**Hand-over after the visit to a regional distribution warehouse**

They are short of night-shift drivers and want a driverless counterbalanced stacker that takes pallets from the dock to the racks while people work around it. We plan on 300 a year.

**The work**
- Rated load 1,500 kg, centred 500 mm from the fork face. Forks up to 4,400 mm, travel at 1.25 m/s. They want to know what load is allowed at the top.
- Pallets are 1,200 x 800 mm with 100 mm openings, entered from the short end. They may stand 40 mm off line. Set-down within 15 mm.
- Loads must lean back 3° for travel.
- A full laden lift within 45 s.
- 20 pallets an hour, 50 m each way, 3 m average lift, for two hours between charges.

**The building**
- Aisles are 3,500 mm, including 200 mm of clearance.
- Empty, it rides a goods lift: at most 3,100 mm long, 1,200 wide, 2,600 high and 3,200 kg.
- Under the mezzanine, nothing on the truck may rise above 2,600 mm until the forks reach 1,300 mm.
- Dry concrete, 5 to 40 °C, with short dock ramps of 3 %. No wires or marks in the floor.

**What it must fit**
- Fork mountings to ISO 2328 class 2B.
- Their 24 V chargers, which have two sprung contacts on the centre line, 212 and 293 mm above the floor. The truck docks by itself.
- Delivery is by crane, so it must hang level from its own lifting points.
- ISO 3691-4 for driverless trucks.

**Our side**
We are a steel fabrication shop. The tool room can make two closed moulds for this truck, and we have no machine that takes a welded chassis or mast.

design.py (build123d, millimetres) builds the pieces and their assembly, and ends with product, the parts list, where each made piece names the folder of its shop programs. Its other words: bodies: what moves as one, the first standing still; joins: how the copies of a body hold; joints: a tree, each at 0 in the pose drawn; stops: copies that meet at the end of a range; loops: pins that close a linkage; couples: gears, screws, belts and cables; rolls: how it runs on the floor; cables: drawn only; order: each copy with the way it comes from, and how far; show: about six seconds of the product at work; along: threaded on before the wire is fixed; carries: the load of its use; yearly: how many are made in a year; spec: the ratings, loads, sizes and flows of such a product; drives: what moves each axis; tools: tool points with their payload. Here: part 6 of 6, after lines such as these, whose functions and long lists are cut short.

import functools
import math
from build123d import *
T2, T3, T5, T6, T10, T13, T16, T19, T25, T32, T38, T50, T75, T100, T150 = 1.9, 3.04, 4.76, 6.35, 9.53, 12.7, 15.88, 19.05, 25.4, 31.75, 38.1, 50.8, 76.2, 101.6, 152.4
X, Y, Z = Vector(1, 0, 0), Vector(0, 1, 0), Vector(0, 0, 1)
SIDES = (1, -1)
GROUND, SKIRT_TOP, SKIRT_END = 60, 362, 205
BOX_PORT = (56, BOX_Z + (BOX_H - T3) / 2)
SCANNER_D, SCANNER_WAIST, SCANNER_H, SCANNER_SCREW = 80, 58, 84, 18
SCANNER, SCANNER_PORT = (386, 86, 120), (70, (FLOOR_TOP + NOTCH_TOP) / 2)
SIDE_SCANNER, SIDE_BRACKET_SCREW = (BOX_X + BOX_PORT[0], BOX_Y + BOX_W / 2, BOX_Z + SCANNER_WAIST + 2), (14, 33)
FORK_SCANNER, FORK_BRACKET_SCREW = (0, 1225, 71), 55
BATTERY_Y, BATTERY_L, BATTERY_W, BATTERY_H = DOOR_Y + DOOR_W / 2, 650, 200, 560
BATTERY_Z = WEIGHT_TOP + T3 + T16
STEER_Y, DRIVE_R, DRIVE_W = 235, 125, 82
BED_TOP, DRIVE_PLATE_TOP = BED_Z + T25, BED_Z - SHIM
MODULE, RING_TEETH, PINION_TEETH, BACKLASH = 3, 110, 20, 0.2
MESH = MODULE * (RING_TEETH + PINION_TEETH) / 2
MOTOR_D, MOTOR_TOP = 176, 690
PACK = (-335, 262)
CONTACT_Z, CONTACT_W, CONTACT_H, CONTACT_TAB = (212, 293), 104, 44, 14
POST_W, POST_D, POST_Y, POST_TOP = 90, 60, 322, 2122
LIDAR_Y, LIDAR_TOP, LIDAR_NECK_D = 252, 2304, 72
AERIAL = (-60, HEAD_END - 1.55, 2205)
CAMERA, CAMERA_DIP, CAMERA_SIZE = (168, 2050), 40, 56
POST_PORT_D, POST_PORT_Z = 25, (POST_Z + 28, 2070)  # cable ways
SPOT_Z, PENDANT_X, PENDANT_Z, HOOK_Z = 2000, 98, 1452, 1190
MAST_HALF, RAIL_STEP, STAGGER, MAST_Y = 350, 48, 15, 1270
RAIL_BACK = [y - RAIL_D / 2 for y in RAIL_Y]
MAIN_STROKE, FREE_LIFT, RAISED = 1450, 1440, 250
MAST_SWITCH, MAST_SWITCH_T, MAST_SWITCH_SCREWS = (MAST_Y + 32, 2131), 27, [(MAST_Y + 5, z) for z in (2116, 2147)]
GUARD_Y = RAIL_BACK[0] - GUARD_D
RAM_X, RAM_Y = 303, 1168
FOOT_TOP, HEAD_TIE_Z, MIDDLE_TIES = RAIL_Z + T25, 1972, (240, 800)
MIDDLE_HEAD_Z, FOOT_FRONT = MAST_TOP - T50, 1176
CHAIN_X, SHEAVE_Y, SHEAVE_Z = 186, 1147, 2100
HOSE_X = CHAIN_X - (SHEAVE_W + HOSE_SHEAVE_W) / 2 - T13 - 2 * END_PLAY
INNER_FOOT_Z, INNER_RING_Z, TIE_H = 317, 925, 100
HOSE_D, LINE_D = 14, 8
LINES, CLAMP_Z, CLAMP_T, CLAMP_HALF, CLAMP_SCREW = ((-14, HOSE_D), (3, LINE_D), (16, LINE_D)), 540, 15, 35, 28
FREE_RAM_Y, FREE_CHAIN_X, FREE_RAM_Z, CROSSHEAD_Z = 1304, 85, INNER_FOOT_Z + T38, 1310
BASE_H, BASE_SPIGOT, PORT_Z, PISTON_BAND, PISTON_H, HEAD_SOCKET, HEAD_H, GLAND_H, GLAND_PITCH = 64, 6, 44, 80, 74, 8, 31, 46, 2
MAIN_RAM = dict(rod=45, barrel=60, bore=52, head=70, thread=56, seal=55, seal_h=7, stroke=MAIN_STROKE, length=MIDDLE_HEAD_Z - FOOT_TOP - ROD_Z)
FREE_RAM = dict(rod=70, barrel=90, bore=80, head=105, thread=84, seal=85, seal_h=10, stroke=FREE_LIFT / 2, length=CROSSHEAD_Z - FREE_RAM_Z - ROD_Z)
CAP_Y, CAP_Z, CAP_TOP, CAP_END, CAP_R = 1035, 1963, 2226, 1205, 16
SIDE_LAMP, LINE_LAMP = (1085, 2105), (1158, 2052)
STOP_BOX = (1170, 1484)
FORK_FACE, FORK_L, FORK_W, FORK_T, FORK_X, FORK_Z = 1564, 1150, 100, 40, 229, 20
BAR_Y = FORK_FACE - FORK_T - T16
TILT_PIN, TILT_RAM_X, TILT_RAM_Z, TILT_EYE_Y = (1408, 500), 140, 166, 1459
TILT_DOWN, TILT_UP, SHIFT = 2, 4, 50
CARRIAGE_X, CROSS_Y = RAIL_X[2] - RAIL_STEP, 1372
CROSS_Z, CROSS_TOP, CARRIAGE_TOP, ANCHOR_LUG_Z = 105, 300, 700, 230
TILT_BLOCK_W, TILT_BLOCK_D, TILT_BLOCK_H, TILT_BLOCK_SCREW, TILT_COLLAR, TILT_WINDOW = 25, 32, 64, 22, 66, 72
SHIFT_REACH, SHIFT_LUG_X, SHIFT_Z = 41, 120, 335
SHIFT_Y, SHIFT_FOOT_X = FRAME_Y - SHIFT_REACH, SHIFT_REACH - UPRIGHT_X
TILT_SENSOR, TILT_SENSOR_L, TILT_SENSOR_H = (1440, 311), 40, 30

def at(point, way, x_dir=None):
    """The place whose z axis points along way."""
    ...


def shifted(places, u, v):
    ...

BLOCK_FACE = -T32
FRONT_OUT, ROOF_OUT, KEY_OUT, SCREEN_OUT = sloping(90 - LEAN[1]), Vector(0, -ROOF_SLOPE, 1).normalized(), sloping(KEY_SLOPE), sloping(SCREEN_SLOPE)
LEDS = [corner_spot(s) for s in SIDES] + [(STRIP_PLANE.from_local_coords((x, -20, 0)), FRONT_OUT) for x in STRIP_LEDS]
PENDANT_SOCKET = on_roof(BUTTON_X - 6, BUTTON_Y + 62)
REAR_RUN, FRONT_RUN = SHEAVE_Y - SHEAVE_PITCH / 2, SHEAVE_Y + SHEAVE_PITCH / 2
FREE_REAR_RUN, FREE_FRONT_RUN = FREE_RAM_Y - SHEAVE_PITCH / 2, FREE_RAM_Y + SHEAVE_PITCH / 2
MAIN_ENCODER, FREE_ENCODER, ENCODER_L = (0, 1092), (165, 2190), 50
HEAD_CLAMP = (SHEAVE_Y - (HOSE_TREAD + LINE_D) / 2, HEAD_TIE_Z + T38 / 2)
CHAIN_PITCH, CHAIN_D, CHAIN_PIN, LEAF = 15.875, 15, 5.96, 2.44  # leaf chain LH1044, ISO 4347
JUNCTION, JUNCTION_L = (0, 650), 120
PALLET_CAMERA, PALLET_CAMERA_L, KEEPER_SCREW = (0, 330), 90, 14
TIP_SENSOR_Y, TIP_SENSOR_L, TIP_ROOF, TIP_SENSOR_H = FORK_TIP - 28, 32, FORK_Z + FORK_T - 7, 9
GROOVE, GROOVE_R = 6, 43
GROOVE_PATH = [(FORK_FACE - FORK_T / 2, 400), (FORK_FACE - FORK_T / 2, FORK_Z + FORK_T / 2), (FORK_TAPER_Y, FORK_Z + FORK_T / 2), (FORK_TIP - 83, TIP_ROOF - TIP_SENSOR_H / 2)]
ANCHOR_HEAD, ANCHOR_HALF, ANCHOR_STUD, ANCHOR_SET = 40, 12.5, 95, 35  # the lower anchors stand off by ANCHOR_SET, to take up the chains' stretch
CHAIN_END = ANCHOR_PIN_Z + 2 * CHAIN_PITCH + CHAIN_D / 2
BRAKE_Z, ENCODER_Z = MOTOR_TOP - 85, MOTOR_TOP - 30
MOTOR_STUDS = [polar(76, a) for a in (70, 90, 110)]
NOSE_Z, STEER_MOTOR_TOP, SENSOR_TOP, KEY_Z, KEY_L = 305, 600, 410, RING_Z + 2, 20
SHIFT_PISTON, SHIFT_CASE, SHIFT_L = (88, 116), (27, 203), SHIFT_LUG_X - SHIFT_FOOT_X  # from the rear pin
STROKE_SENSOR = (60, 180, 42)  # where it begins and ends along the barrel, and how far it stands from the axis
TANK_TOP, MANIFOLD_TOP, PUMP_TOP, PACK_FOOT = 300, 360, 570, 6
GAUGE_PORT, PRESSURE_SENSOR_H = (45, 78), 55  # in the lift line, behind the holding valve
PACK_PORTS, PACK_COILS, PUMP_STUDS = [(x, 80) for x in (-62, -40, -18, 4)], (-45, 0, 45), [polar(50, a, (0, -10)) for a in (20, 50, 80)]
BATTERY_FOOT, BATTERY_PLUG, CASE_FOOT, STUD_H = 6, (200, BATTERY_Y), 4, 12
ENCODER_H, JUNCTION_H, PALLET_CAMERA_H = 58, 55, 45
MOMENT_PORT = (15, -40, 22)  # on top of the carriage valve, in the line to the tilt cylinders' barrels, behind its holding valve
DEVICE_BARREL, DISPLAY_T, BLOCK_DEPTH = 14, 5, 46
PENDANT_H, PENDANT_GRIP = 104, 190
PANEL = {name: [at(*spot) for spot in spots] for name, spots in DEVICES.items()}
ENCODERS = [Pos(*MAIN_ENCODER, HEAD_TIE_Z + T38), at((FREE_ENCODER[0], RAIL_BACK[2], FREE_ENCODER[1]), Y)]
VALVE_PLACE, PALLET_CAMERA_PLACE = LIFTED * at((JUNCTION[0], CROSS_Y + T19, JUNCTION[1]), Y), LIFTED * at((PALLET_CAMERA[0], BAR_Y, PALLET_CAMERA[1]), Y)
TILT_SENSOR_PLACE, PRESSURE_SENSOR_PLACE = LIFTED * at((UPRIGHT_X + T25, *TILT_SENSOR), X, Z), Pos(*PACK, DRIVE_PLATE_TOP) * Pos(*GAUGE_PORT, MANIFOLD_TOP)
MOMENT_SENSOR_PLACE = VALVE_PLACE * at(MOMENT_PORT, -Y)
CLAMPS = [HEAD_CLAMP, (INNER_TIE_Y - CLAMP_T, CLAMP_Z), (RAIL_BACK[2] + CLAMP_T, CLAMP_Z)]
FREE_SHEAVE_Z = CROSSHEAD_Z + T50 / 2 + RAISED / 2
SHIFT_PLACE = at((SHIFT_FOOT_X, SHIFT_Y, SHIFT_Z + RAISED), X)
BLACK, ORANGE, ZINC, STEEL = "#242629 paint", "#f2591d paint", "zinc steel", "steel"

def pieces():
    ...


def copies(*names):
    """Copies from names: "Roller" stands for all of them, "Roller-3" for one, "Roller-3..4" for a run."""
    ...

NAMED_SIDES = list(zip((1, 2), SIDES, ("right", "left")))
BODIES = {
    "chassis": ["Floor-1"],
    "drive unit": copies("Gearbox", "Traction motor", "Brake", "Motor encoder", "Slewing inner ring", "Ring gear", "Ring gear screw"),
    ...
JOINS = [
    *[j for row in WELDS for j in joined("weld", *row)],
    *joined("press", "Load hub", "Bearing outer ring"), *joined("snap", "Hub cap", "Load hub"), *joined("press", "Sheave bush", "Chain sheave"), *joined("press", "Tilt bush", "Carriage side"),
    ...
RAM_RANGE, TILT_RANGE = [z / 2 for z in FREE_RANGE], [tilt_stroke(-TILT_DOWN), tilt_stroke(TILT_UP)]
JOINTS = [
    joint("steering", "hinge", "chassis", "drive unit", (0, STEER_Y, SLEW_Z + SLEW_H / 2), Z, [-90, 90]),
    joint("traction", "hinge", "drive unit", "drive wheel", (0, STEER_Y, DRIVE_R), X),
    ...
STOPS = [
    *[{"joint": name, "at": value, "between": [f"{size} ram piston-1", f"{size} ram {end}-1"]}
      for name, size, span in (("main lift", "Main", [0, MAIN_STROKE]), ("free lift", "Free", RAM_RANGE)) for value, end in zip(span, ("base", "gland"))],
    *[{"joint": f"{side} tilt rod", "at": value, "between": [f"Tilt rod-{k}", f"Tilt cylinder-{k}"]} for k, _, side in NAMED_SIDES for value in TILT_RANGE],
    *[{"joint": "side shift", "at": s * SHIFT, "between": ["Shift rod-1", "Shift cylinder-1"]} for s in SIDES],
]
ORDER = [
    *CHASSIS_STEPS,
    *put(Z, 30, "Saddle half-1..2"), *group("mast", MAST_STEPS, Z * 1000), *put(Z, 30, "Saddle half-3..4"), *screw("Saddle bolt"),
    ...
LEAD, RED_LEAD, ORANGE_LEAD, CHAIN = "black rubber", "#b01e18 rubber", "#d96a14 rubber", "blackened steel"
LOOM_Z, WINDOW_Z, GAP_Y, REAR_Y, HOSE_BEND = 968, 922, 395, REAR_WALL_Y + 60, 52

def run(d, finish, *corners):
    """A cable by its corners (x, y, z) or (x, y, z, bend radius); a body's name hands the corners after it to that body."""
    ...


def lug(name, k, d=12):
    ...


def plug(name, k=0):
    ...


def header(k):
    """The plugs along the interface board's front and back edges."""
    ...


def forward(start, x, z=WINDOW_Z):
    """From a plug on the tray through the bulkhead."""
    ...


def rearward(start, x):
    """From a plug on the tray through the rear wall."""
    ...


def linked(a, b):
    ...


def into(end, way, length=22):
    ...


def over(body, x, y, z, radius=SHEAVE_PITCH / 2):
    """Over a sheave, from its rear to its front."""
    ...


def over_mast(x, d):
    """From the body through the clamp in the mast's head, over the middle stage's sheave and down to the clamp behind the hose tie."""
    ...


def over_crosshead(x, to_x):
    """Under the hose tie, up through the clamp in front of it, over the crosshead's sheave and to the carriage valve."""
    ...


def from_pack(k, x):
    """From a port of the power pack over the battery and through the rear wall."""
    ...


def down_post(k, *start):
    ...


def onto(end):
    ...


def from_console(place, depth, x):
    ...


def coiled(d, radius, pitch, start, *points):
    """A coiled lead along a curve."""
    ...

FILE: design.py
def power_cables():
    x, z = BATTERY_PLUG[0] + 45, BATTERY_Z + BATTERY_H + 13
    switch = (PANEL["Disconnect switch"][0] * Pos(0, 0, -BLOCK_DEPTH - 24)).position
    fuse_in, fuse_out, feed, cut, link, live = [lug(name, k) for name in ("Main fuse", "Safety contactor", "Main contactor") for k in (1, 0)]
    logic_out, logic_in, steer_out, steer_in = [lug("Branch fuses", k, 6) for k in range(4)]
    minus, plus, pump_minus, pump_plus = lug("Traction inverter", 3), lug("Traction inverter", 4), lug("Pump inverter", 3), lug("Pump inverter", 4)
    steer_plus, steer_minus, charge_in, charge_out = lug("Steering inverter", 0, 6), lug("Steering inverter", 1, 6), lug("Charge contactor", 0, 10), lug("Charge contactor", 1, 10)
    cables = [
        run(12, RED_LEAD, (x, 545, z), (360, 545, z), (360, 545, 930), (360, 400, 930), (switch.X, 400, 930), (switch.X, switch.Y + 14, 930), switch + Y * 14),
        run(12, RED_LEAD, switch - X * 14, (switch.X - 14, switch.Y, 905), (switch.X - 14, 385, 905), (418, 385, 905), (418, fuse_in.Y, fuse_in.Z), fuse_in),
        run(12, RED_LEAD, fuse_out, (235, fuse_out.Y, fuse_out.Z), (235, feed.Y, feed.Z), feed),
        run(12, RED_LEAD, cut, link),
        run(12, RED_LEAD, live, (85, live.Y, live.Z), (40, plus.Y, plus.Z), plus),
        run(12, RED_LEAD, live, (live.X, pump_plus.Y, pump_plus.Z), pump_plus),
        run(6, RED_LEAD, live, (live.X, live.Y, steer_in.Z), steer_in),
        run(6, RED_LEAD, steer_out, (steer_out.X + 25, 362, 812), (steer_plus.X, steer_plus.Y, 812), steer_plus),
        run(12, LEAD, (x, 575, z), (385, 575, z), (385, 575, 928), (385, 378, 928), (385, 378, 845), (minus.X, minus.Y, 845), minus),
        run(12, LEAD, minus, (minus.X, minus.Y - 4, 725), (pump_minus.X, pump_minus.Y, 630), pump_minus),
        run(6, LEAD, minus, (minus.X, minus.Y, 828), (steer_minus.X, steer_minus.Y, 828), steer_minus),
        run(10, RED_LEAD, (0, BLOCK_FACE, CONTACT_Z[1]), (0, 45, CONTACT_Z[1]), (145, 45, CONTACT_Z[1]), (145, 45, 400), (charge_in.X, 180, 400), (charge_in.X, charge_in.Y, 400), charge_in),
        run(10, RED_LEAD, charge_out, (charge_out.X, charge_out.Y, 555), (fuse_out.X, fuse_out.Y - 12, 545), fuse_out),
        run(10, LEAD, (0, BLOCK_FACE, CONTACT_Z[0]), (0, 45, CONTACT_Z[0]), (-145, 45, CONTACT_Z[0]), (-145, 45, 440), (-145, pump_minus.Y, 440), (pump_minus.X, pump_minus.Y, 440), pump_minus),
        run(6, RED_LEAD, *forward(plug("Converter", 1), 225), (225, GAP_Y, 868), (logic_out.X, logic_out.Y, 868), logic_out),
        run(6, RED_LEAD, feed, (feed.X + 22, feed.Y - 6, feed.Z + 50), (feed.X + 22, feed.Y, 838), (logic_in.X + 25, 355, 838), logic_in),
        run(6, LEAD, *forward(plug("Converter", 1), 215), (215, GAP_Y, 858), (minus.X + 20, 385, 858), minus),
        run(8, ORANGE_LEAD, (MESH + 22, STEER_Y + 55, 550), (262, STEER_Y + 55, 550), (262, STEER_Y + 55, 715), *into(plug("Steering inverter"), -Y, 50)),
        run(5, LEAD, (-40, 40, GROUND), (-40, 40, 3), (-40, 75, 3)),  # earthing strap
    ]
    for k in range(3):
        (mx, my), (px, py) = MOTOR_STUDS[2 - k], PUMP_STUDS[2 - k]
        phase, pump_phase, top = lug("Traction inverter", k, 10), lug("Pump inverter", k, 10), DRIVE_PLATE_TOP + PUMP_TOP + 23
        cables += [run(10, ORANGE_LEAD, "drive unit", (mx, STEER_Y + my, BRAKE_Z + 20), (mx, STEER_Y + my, 720), "chassis", (phase.X + 40, 230, 830), (phase.X, phase.Y, 845), phase),
                   run(10, ORANGE_LEAD, (PACK[0] + px, PACK[1] + py, top), (-250 + 11 * k, PACK[1] + py, top), (-232 + 11 * k, pump_phase.Y, 760), (-232 + 11 * k, pump_phase.Y, 645 + 11 * k),
                       (pump_phase.X, pump_phase.Y, 645 + 11 * k), pump_phase)]
    for y, z in ((STEER_Y, MOTOR_TOP), (STEER_Y - 45, ENCODER_Z)):  # encoder and brake
        cables.append(run(6, LEAD, "drive unit", (0, y, z), (0, y, 760), "chassis", (-100, 200, 800), (-110, 300, 700), *into(plug("Traction inverter"), -Y, 40)))
    return cables


def signal_cables():
    vehicle, safety, router, logic = [plug("Vehicle controller", k) for k in range(6)], [plug("Safety controller", k) for k in range(7)], [plug("Network router", k) for k in range(4)], plug("Converter")
    front, lamp, valve_z = POST_Y - POST_D / 2, POST_PORT_Z[1], JUNCTION[1] + RAISED - 40
    cables = [*[linked(logic, end) for end in (vehicle[5], safety[3], router[3], header(0))], linked(vehicle[5], header(1)), linked(vehicle[4], router[0]), linked(vehicle[0], safety[0]), linked(vehicle[2], safety[6]), linked(safety[3], header(2))]
    for name, k, x, start in (("Traction inverter", 0, -195, vehicle[1]), ("Pump inverter", 0, -202, vehicle[1]), ("Steering inverter", 1, 245, vehicle[1]), ("Main contactor", 0, 205, safety[2]),
                              ("Safety contactor", 0, 210, safety[2]), ("Traction inverter", 1, -175, safety[4]), ("Pump inverter", 1, -234, safety[4]), ("Steering inverter", 2, 231, safety[4]),
                              ("Charge contactor", 0, 252, header(3)), ("Sounder", 0, 238, header(3))):
        end = plug(name, k)
        cables.append(run(5, LEAD, *forward(start, x), (x, GAP_Y, end.Z + 75), (x, min(end.Y, 352) - 20, end.Z), (end.X, min(end.Y, 352) - 20, end.Z), end))
    cables += [run(5, LEAD, *forward(header(4), -215 - 6 * k), (-215 - 6 * k, GAP_Y, 780), (-180, PACK[1] + y, 780), *into((PACK[0] + 133, PACK[1] + y, DRIVE_PLATE_TOP + (TANK_TOP + MANIFOLD_TOP) / 2), X)) for k, y in enumerate(PACK_COILS)]
    cables += [
        run(5, LEAD, *forward(vehicle[2], -208), (-208, GAP_Y, 460), *into((-MESH, STEER_Y, SENSOR_TOP), Z, 50)),
        run(5, LEAD, *forward(safety[4], -182), (-182, GAP_Y, 470), (-MESH + 14, 300, 470), *into((-MESH + 14, STEER_Y, SENSOR_TOP), Z, 60)),
        run(5, LEAD, *forward(safety[4], -168), (-168, GAP_Y, 860), (-110, 210, 830), "drive unit", *into((-14, STEER_Y, MOTOR_TOP), Z, 70)),
        run(5, LEAD, *forward(safety[4], -240), (-240, GAP_Y, 850), *into((PRESSURE_SENSOR_PLACE * Pos(0, 0, PRESSURE_SENSOR_H)).position, Z, 60)),
        run(4, LEAD, *rearward(safety[0], 214), (MAST_HALF + 3, 1090, LOOM_Z), (MAST_HALF + 3, CAP_END + 7, LOOM_Z), (MAST_HALF + 3, CAP_END + 7, MAST_SWITCH[1] - 25),
            *into((MAST_HALF + 8, MAST_SWITCH[0] - 40, MAST_SWITCH[1] - 25), -Y, 20)),
        run(5, LEAD, *rearward(safety[5], -95), (-95, REAR_Y, FOOT_TOP + 6), (0, 1000, FOOT_TOP + 6), (0, FORK_SCANNER[1] - SCANNER_D / 2, FOOT_TOP + 6)),
        run(5, LEAD, *down_post(0, (0, LIDAR_Y + 53, 2170), 2170), *onto(router[1])),
        run(5, LEAD, *down_post(1, Vector(AERIAL) - Y * 11, (AERIAL[0], 335, AERIAL[2]), AERIAL[2]), *onto(router[2])),
        run(5, LEAD, *down_post(2, (55, *CAMERA), (80, *CAMERA), (80, 235, CAMERA[1] - 25), (3, 255, lamp), (3, front + 8, lamp), lamp), *onto(router[1])),
        run(4, LEAD, *down_post(3, (-3, front - 32, SPOT_Z + 31), (-3, front - 32, lamp), lamp), *onto(header(5))),
        *[run(4, LEAD, *from_console(place, BLOCK_DEPTH, x), *onto(end)) for place, x, end in (
            (PANEL["Display"][0], -72, vehicle[3]), *zip(PANEL["Key switch"] + PANEL["Reset button"], (-66, -58, 58, 66), [safety[5]] * 4),
            (PANEL["Selector"][0], -145, safety[5]), (PANEL["Console stop"][0], -175, safety[1]))],
        run(5, LEAD, *from_console(at(PENDANT_SOCKET, ROOF_OUT), 14, 150), *onto(safety[1])),
        coiled(4, 12.5, 9, [(Vector(PENDANT_X, POST_Y, PENDANT_Z - PENDANT_GRIP), -Z), (Vector(128, POST_Y - 3, HOOK_Z + 12), Vector(0.6, -0.6, -0.5))],
               (165, 295, 1178), (250, 250, 1110), (325, 195, 1052), (335, 130, 1044), (280, 100, 1043), (235, 150, 1052), (228, 250, 1085), (205, 315, 1115)),
    ]
    for k, s, _ in NAMED_SIDES:
        corner, strip, edge = LEDS[k - 1], LEDS[4 - k], s * (MAST_HALF - 5)
        back = lambda x, end: [(x, 460, WINDOW_Z), (x, 460, LOOM_Z), *onto(end)]
        inside = [(105, GAP_Y, 380), (105, GAP_Y, 830), (140, GAP_Y, 870), (140, GAP_Y, WINDOW_Z)] if s > 0 else [(-125, GAP_Y, 380), (-188, GAP_Y, 420), (-188, GAP_Y, WINDOW_Z)]
        down_mast = lambda x, start: [*rearward(start, s * (x - 130)), (s * x, GUARD_Y - 4, LOOM_Z)]
        cables += [
            run(4, LEAD, *into(corner[0] - corner[1] * 16, -corner[1], 30)[::-1], (s * 400, 130, 760), (s * 420, 200, 760), (s * 412, GAP_Y + 7, 760), (s * 412, GAP_Y + 7, WINDOW_Z), *back(s * 412, header(6))),
            run(4, LEAD, *into(strip[0] - strip[1] * 16, -strip[1])[::-1], (s * 160, 405, 845), (s * 160, 405, WINDOW_Z), *back(s * 160, header(6))),
            run(5, LEAD, (s * (SCANNER[0] - 24), SCANNER_PORT[0], SCANNER[2]), (s * (SCANNER[0] - 24), *SCANNER_PORT), (s * 300, *SCANNER_PORT),
                (s * 157, 58, SCANNER_PORT[1]), (s * 157, 58, 380), (s * 122, 120, 380), *inside, *back(inside[-1][0], safety[0])),
            run(5, LEAD, *rearward(safety[2], s * 212), (s * 330, REAR_Y, 700), (s * 330, REAR_Y, BOX_PORT[1]), (s * 330, 1050, BOX_PORT[1]), (s * SIDE_SCANNER[0], 1120, BOX_PORT[1]),
                *into((s * SIDE_SCANNER[0], SIDE_SCANNER[1] - 31, SIDE_SCANNER[2]), Z, BOX_PORT[1] - SIDE_SCANNER[2])),
            run(5, LEAD, *down_mast(325, safety[1]), (s * 325, GUARD_Y - 4, STOP_BOX[1] - 60), (s * 335, GUARD_Y - 10, STOP_BOX[1]), *into((s * 375, STOP_BOX[0] - 34, STOP_BOX[1]), -Y, 21)),
            run(4, LEAD, *down_mast(332, header(5)), (s * 332, GUARD_Y - 4, 1880), (edge, 1090, 1945), (edge, 1090, 2040), (s * 320, SIDE_LAMP[0], 2060), *into((s * (MAST_HALF + T3 - 12), *SIDE_LAMP), -s * X, 21)),
            run(4, LEAD, *down_mast(338, header(5)), (s * 338, GUARD_Y - 4, 1890), (edge, GUARD_Y - 22, 1945), (edge, GUARD_Y - 22, 2018), (s * 334, GUARD_Y - 22, 2036), (s * 334, GUARD_Y - 22, LINE_LAMP[1]),
                *into((s * 403, LINE_LAMP[0] - 29, LINE_LAMP[1]), -Y, 26)),
        ]
        side, (top, *groove) = s * (FORK_X - FORK_W / 2 + GROOVE / 2), shifted(GROOVE_PATH, 0, RAISED)
        # The tip sensors' leads hang from the valve beside the camera's, swing with the side shift, and pass the fork frame through its middle hole
        cables.append(run(3, LEAD, "carriage", (s * 12, 1426, valve_z), "forks", (s * 8, 1426, 670), (s * 8, BAR_Y + 5, 670), (side - s * 10, BAR_Y + 5, 670), (side - s * 10, top[0], 670),
                          (side - s * 10, top[0], top[1] - 10), (side, top[0], top[1] - 40), *[(side, y, z, GROOVE_R) for y, z in groove[:-1]], (side, *groove[-1]), (s * FORK_X, *groove[-1]),
                          (s * FORK_X, TIP_SENSOR_Y - TIP_SENSOR_L / 2, groove[-1][1])))
    spare, bus, coil = [HOSE_X + x for x, _ in LINES]
    encoder, tilt, stroke = (ENCODERS[1] * Pos(0, 0, ENCODER_H)).position, (TILT_SENSOR_PLACE * Pos(0, 0, TILT_SENSOR_H)).position, (SHIFT_PLACE * Pos(7 - STROKE_SENSOR[2], 0, STROKE_SENSOR[1])).position
    wire_x, wire_y = CARRIAGE_X - T25 + 5, RAIL_BACK[2] + 40
    moment, hub = (MOMENT_SENSOR_PLACE * Pos(0, 0, PRESSURE_SENSOR_H)).position, (VALVE_PLACE * Pos(MOMENT_PORT[0], 0, JUNCTION_H)).position
    return cables + [
        run(LINE_D, LEAD, *rearward(safety[6], bus), *over_mast(bus, LINE_D), *over_crosshead(bus, 36)),
        run(LINE_D, LEAD, *rearward(header(4), coil), *over_mast(coil, LINE_D), *over_crosshead(coil, 50)),
        run(5, LEAD, "carriage", (0, 1426, valve_z), "forks", (0, 1426, 670), (0, BAR_Y + 26, 670), (0, BAR_Y + 26, PALLET_CAMERA[1] + RAISED + 22)),
        run(4, LEAD, "tilt frame", *into(tilt, X, 18)[::-1], (tilt.X + 18, 1398, tilt.Z + 50), (tilt.X + 18, 1398, valve_z - 42), "carriage", (24, 1400, valve_z - 42), (24, 1400, valve_z)),
        run(4, LEAD, "tilt frame", *into(stroke, X, 15)[::-1], (stroke.X + 15, 1402, 720), "carriage", (stroke.X + 15, 1402, valve_z)),
        run(4, LEAD, "carriage", moment, moment + Z * 22, (hub.X, hub.Y + 22, moment.Z + 22), *into(hub, Y)),
        run(5, LEAD, *rearward(safety[6], spare), (spare, HEAD_CLAMP[0], LOOM_Z), (spare, HEAD_CLAMP[0], 2028), (60, MAIN_ENCODER[1], 2028), (60, 1070, 2095), *into((*MAIN_ENCODER, HEAD_TIE_Z + T38 + ENCODER_H), Z, 27)),
        run(5, LEAD, "inner stage", (bus, CLAMPS[2][0], CLAMP_Z + 40), (bus + 8, 1241, CLAMP_Z + 70), (172, 1241, CLAMP_Z + 130), (172, 1241, encoder.Z - 45), (172, encoder.Y + 20, encoder.Z - 45), *into(encoder, Y, 20)),
        run(1, STEEL, (0, 1114, HEAD_TIE_Z + T38 + ENCODER_H - STUD_H), "middle stage", (0, 1114, MIDDLE_HEAD_Z)),
        run(1, STEEL, "inner stage", (wire_x, wire_y, FREE_ENCODER[1] - 28), "carriage", (wire_x, wire_y, CARRIAGE_TOP + RAISED)),
    ]


def hoses_and_chains():
    port_z, nipple, valve_z = FOOT_TOP + PORT_Z, RAM_X - MAIN_RAM["barrel"] / 2 - 24, JUNCTION[1] + RAISED
    x, *small = [-HOSE_X - u for u, _ in LINES]
    rear, pipe_z = CLAMPS[1][0], FREE_RAM_Z + PORT_Z
    # The shift and tilt cylinders have a hose on each side of the piston: the rod side is fed through the head or the trunnion collar
    shift_y, shift_z, head_x = SHIFT_Y - 12, SHIFT_Z + RAISED + 28, SHIFT_FOOT_X + SHIFT_PISTON[1] + SHIFT + 10
    cables = [
        run(HOSE_D, LEAD, *from_pack(0, -190), (-190, REAR_Y + 40, 800), (-190, REAR_Y + 40, port_z), (-190, RAM_Y, port_z), (-nipple, RAM_Y, port_z)),
        run(HOSE_D, LEAD, (-190, 1030, port_z), (190, 1030, port_z), (190, RAM_Y, port_z), (nipple, RAM_Y, port_z)),
        run(HOSE_D, LEAD, *from_pack(3, x), *over_mast(x, HOSE_D), (x, rear, CLAMP_Z - 25)),
        run(12, ZINC, "inner stage", (x, rear, CLAMP_Z - 25), (x, rear, CLAMP_Z - 45), (x, rear - 10, pipe_z), *into((0, RAIL_BACK[2], pipe_z), -Y, 44)),
        *[run(LINE_D, LEAD, *from_pack(k, u), *over_mast(u, LINE_D), *over_crosshead(u, v)) for k, u, v in zip((2, 1), small, (-48, -35))],
        *[run(8, LEAD, "carriage", (-JUNCTION_L / 2, 1425, valve_z + dz), (u, 1425, valve_z + dz), "tilt frame", (u, 1425, 780), (u, shift_y, 750), (u, shift_y, z), *onward)
          for dz, u, z, onward in ((28, -122, shift_z, []), (-28, -100, shift_z + 30, into((head_x, shift_y, shift_z), Z, 30)))],
    ]
    for _, s, side in NAMED_SIDES:
        cables += [run(8, LEAD, "carriage", (s * JUNCTION_L / 2, 1402, valve_z + dz), (s * u, 1402, valve_z + dz), (s * u, 1402, 650 + 2 * dz), (s * TILT_RAM_X, y, 630 + 2 * dz),
                       f"{side} tilt cylinder", (s * TILT_RAM_X, y, TILT_RAM_Z + RAISED + r)) for dz, u, y, r in ((12, 165, 1330, 31), (-12, TILT_RAM_X, 1402, TILT_COLLAR / 2))]
        for leaf in SIDES:  # each leaf chain as two strands
            main, free = s * CHAIN_X + leaf * 4, s * FREE_CHAIN_X + leaf * 4
            cables += [run(CHAIN_D, CHAIN, (main, REAR_RUN, HEAD_TIE_Z + T38 + CHAIN_END), *over("middle stage", main, SHEAVE_Y, SHEAVE_Z), "inner stage", (main, FRONT_RUN, FREE_RAM_Z + ANCHOR_SET + CHAIN_END)),
                       run(CHAIN_D, CHAIN, "inner stage", (free, FREE_REAR_RUN, INNER_RING_Z + T25 + CHAIN_END), *over("free ram", free, FREE_RAM_Y, FREE_SHEAVE_Z), "carriage",
                           (free, FREE_FRONT_RUN, ANCHOR_LUG_Z + T25 + ANCHOR_SET + CHAIN_END + RAISED))]
    return cables


CABLES = power_cables() + signal_cables() + hoses_and_chains()


LOAD_CENTRE, PAYLOAD = 500, 1500

product = {
    "name": "Driverless counterbalanced stacker",
    "yearly": 300,
    "pieces": pieces(),
    "bodies": BODIES,
    "joins": JOINS,
    "joints": JOINTS,
    "stops": STOPS,
    "loops": [{"between": ["tilt frame", f"{side} tilt rod"], "at": [s * TILT_RAM_X, TILT_EYE_Y, TILT_RAM_Z + RAISED], "axis": [1, 0, 0]} for _, s, side in NAMED_SIDES],
    "couples": [
        {"follows": "steering pinion", "drive": "steering", "ratio": -RING_TEETH / PINION_TEETH, "between": ["Steering pinion-1", "Ring gear-1"]},
        {"follows": "sensor pinion", "drive": "steering", "ratio": -RING_TEETH / PINION_TEETH, "between": ["Sensor pinion-1", "Ring gear-1"]},
        {"follows": "inner stage", "drive": "main lift", "ratio": 1, "cable": True},
        {"follows": "carriage", "drive": "free lift", "ratio": 2, "cable": True},
    ],

    # The cylinders are rated at 160 bar and peak at the relief valve's 180; seat valves hold them. Each of the main lift and the tilt has two cylinders, of which one is named
    "drives": [
        {"joint": "traction", "by": ["Gearbox-1", "Output hub-1"], "rated": 235, "peak": 600, "speed": 573, "brake": True},
        {"joint": "steering", "by": ["Steering motor-1", "Steering shaft-1"], "rated": 235, "peak": 600, "speed": 60},
        {"joint": "main lift", "by": ["Main ram barrel-1", "Main ram rod-1"], "rated": 50800, "peak": 57000, "speed": 55},
        {"joint": "free lift", "by": ["Free ram barrel-1", "Free ram rod-1"], "rated": 61000, "peak": 69000, "speed": 55},
        {"joint": "fork tilt", "by": ["Tilt cylinder-1", "Tilt rod-1"], "rated": 20500, "peak": 23000, "speed": 2},
        {"joint": "side shift", "by": ["Shift cylinder-1", "Shift rod-1"], "rated": 23500, "peak": 26500, "speed": 40},
    ],
    "tools": [{"on": "Fork-1", "at": [0, FORK_FACE + LOAD_CENTRE, FORK_Z + FORK_T + RAISED], "payload_kg": PAYLOAD}],
    "rolls": {"along": [0, 1, 0], "wheels": [["traction", "Drive tread-1"], ["right wheel", "Load tread-1"], ["left wheel", "Load tread-2"]]},
    "cables": CABLES,
    "order": ORDER,
    "carries": [{"on": copies("Fork"), "newtons": PAYLOAD * 9.81}],
    "show": [
        {"move": {"free lift": 20 + RAM_RANGE[0], "steering": 60}, "seconds": 0.8},
        {"move": {"steering": 0, "side shift": 40}, "seconds": 0.6},
        {"move": {"roll": 700}, "seconds": 1},
        {"move": {"free lift": 0, "fork tilt": TILT_UP, "side shift": 0}, "seconds": 0.6},
        {"move": {"roll": 0}, "seconds": 0.8},
        {"move": {"free lift": RAM_RANGE[1], "fork tilt": 0}, "seconds": 1},
        {"move": {"main lift": MAIN_STROKE}, "seconds": 1.4},
        {"move": {"main lift": 0, "free lift": 0}, "seconds": 1.4},
    ],
    "spec": {"size": [2750, 1022, 2304], "grams": 2820000, "volts": 24, "loads": [{"in": f"{size} ram barrel-1", "bar": 180} for size in ("Main", "Free")],
             "flows": [{"of": "oil", "bar": 180, "bore": 6, "in": [0, FREE_RAM_Y - FREE_RAM["barrel"] / 2 - 20, FREE_RAM_Z + PORT_Z], "out": [0, FREE_RAM_Y, FREE_RAM_Z + BASE_H + BASE_SPIGOT + 5]}]},
}
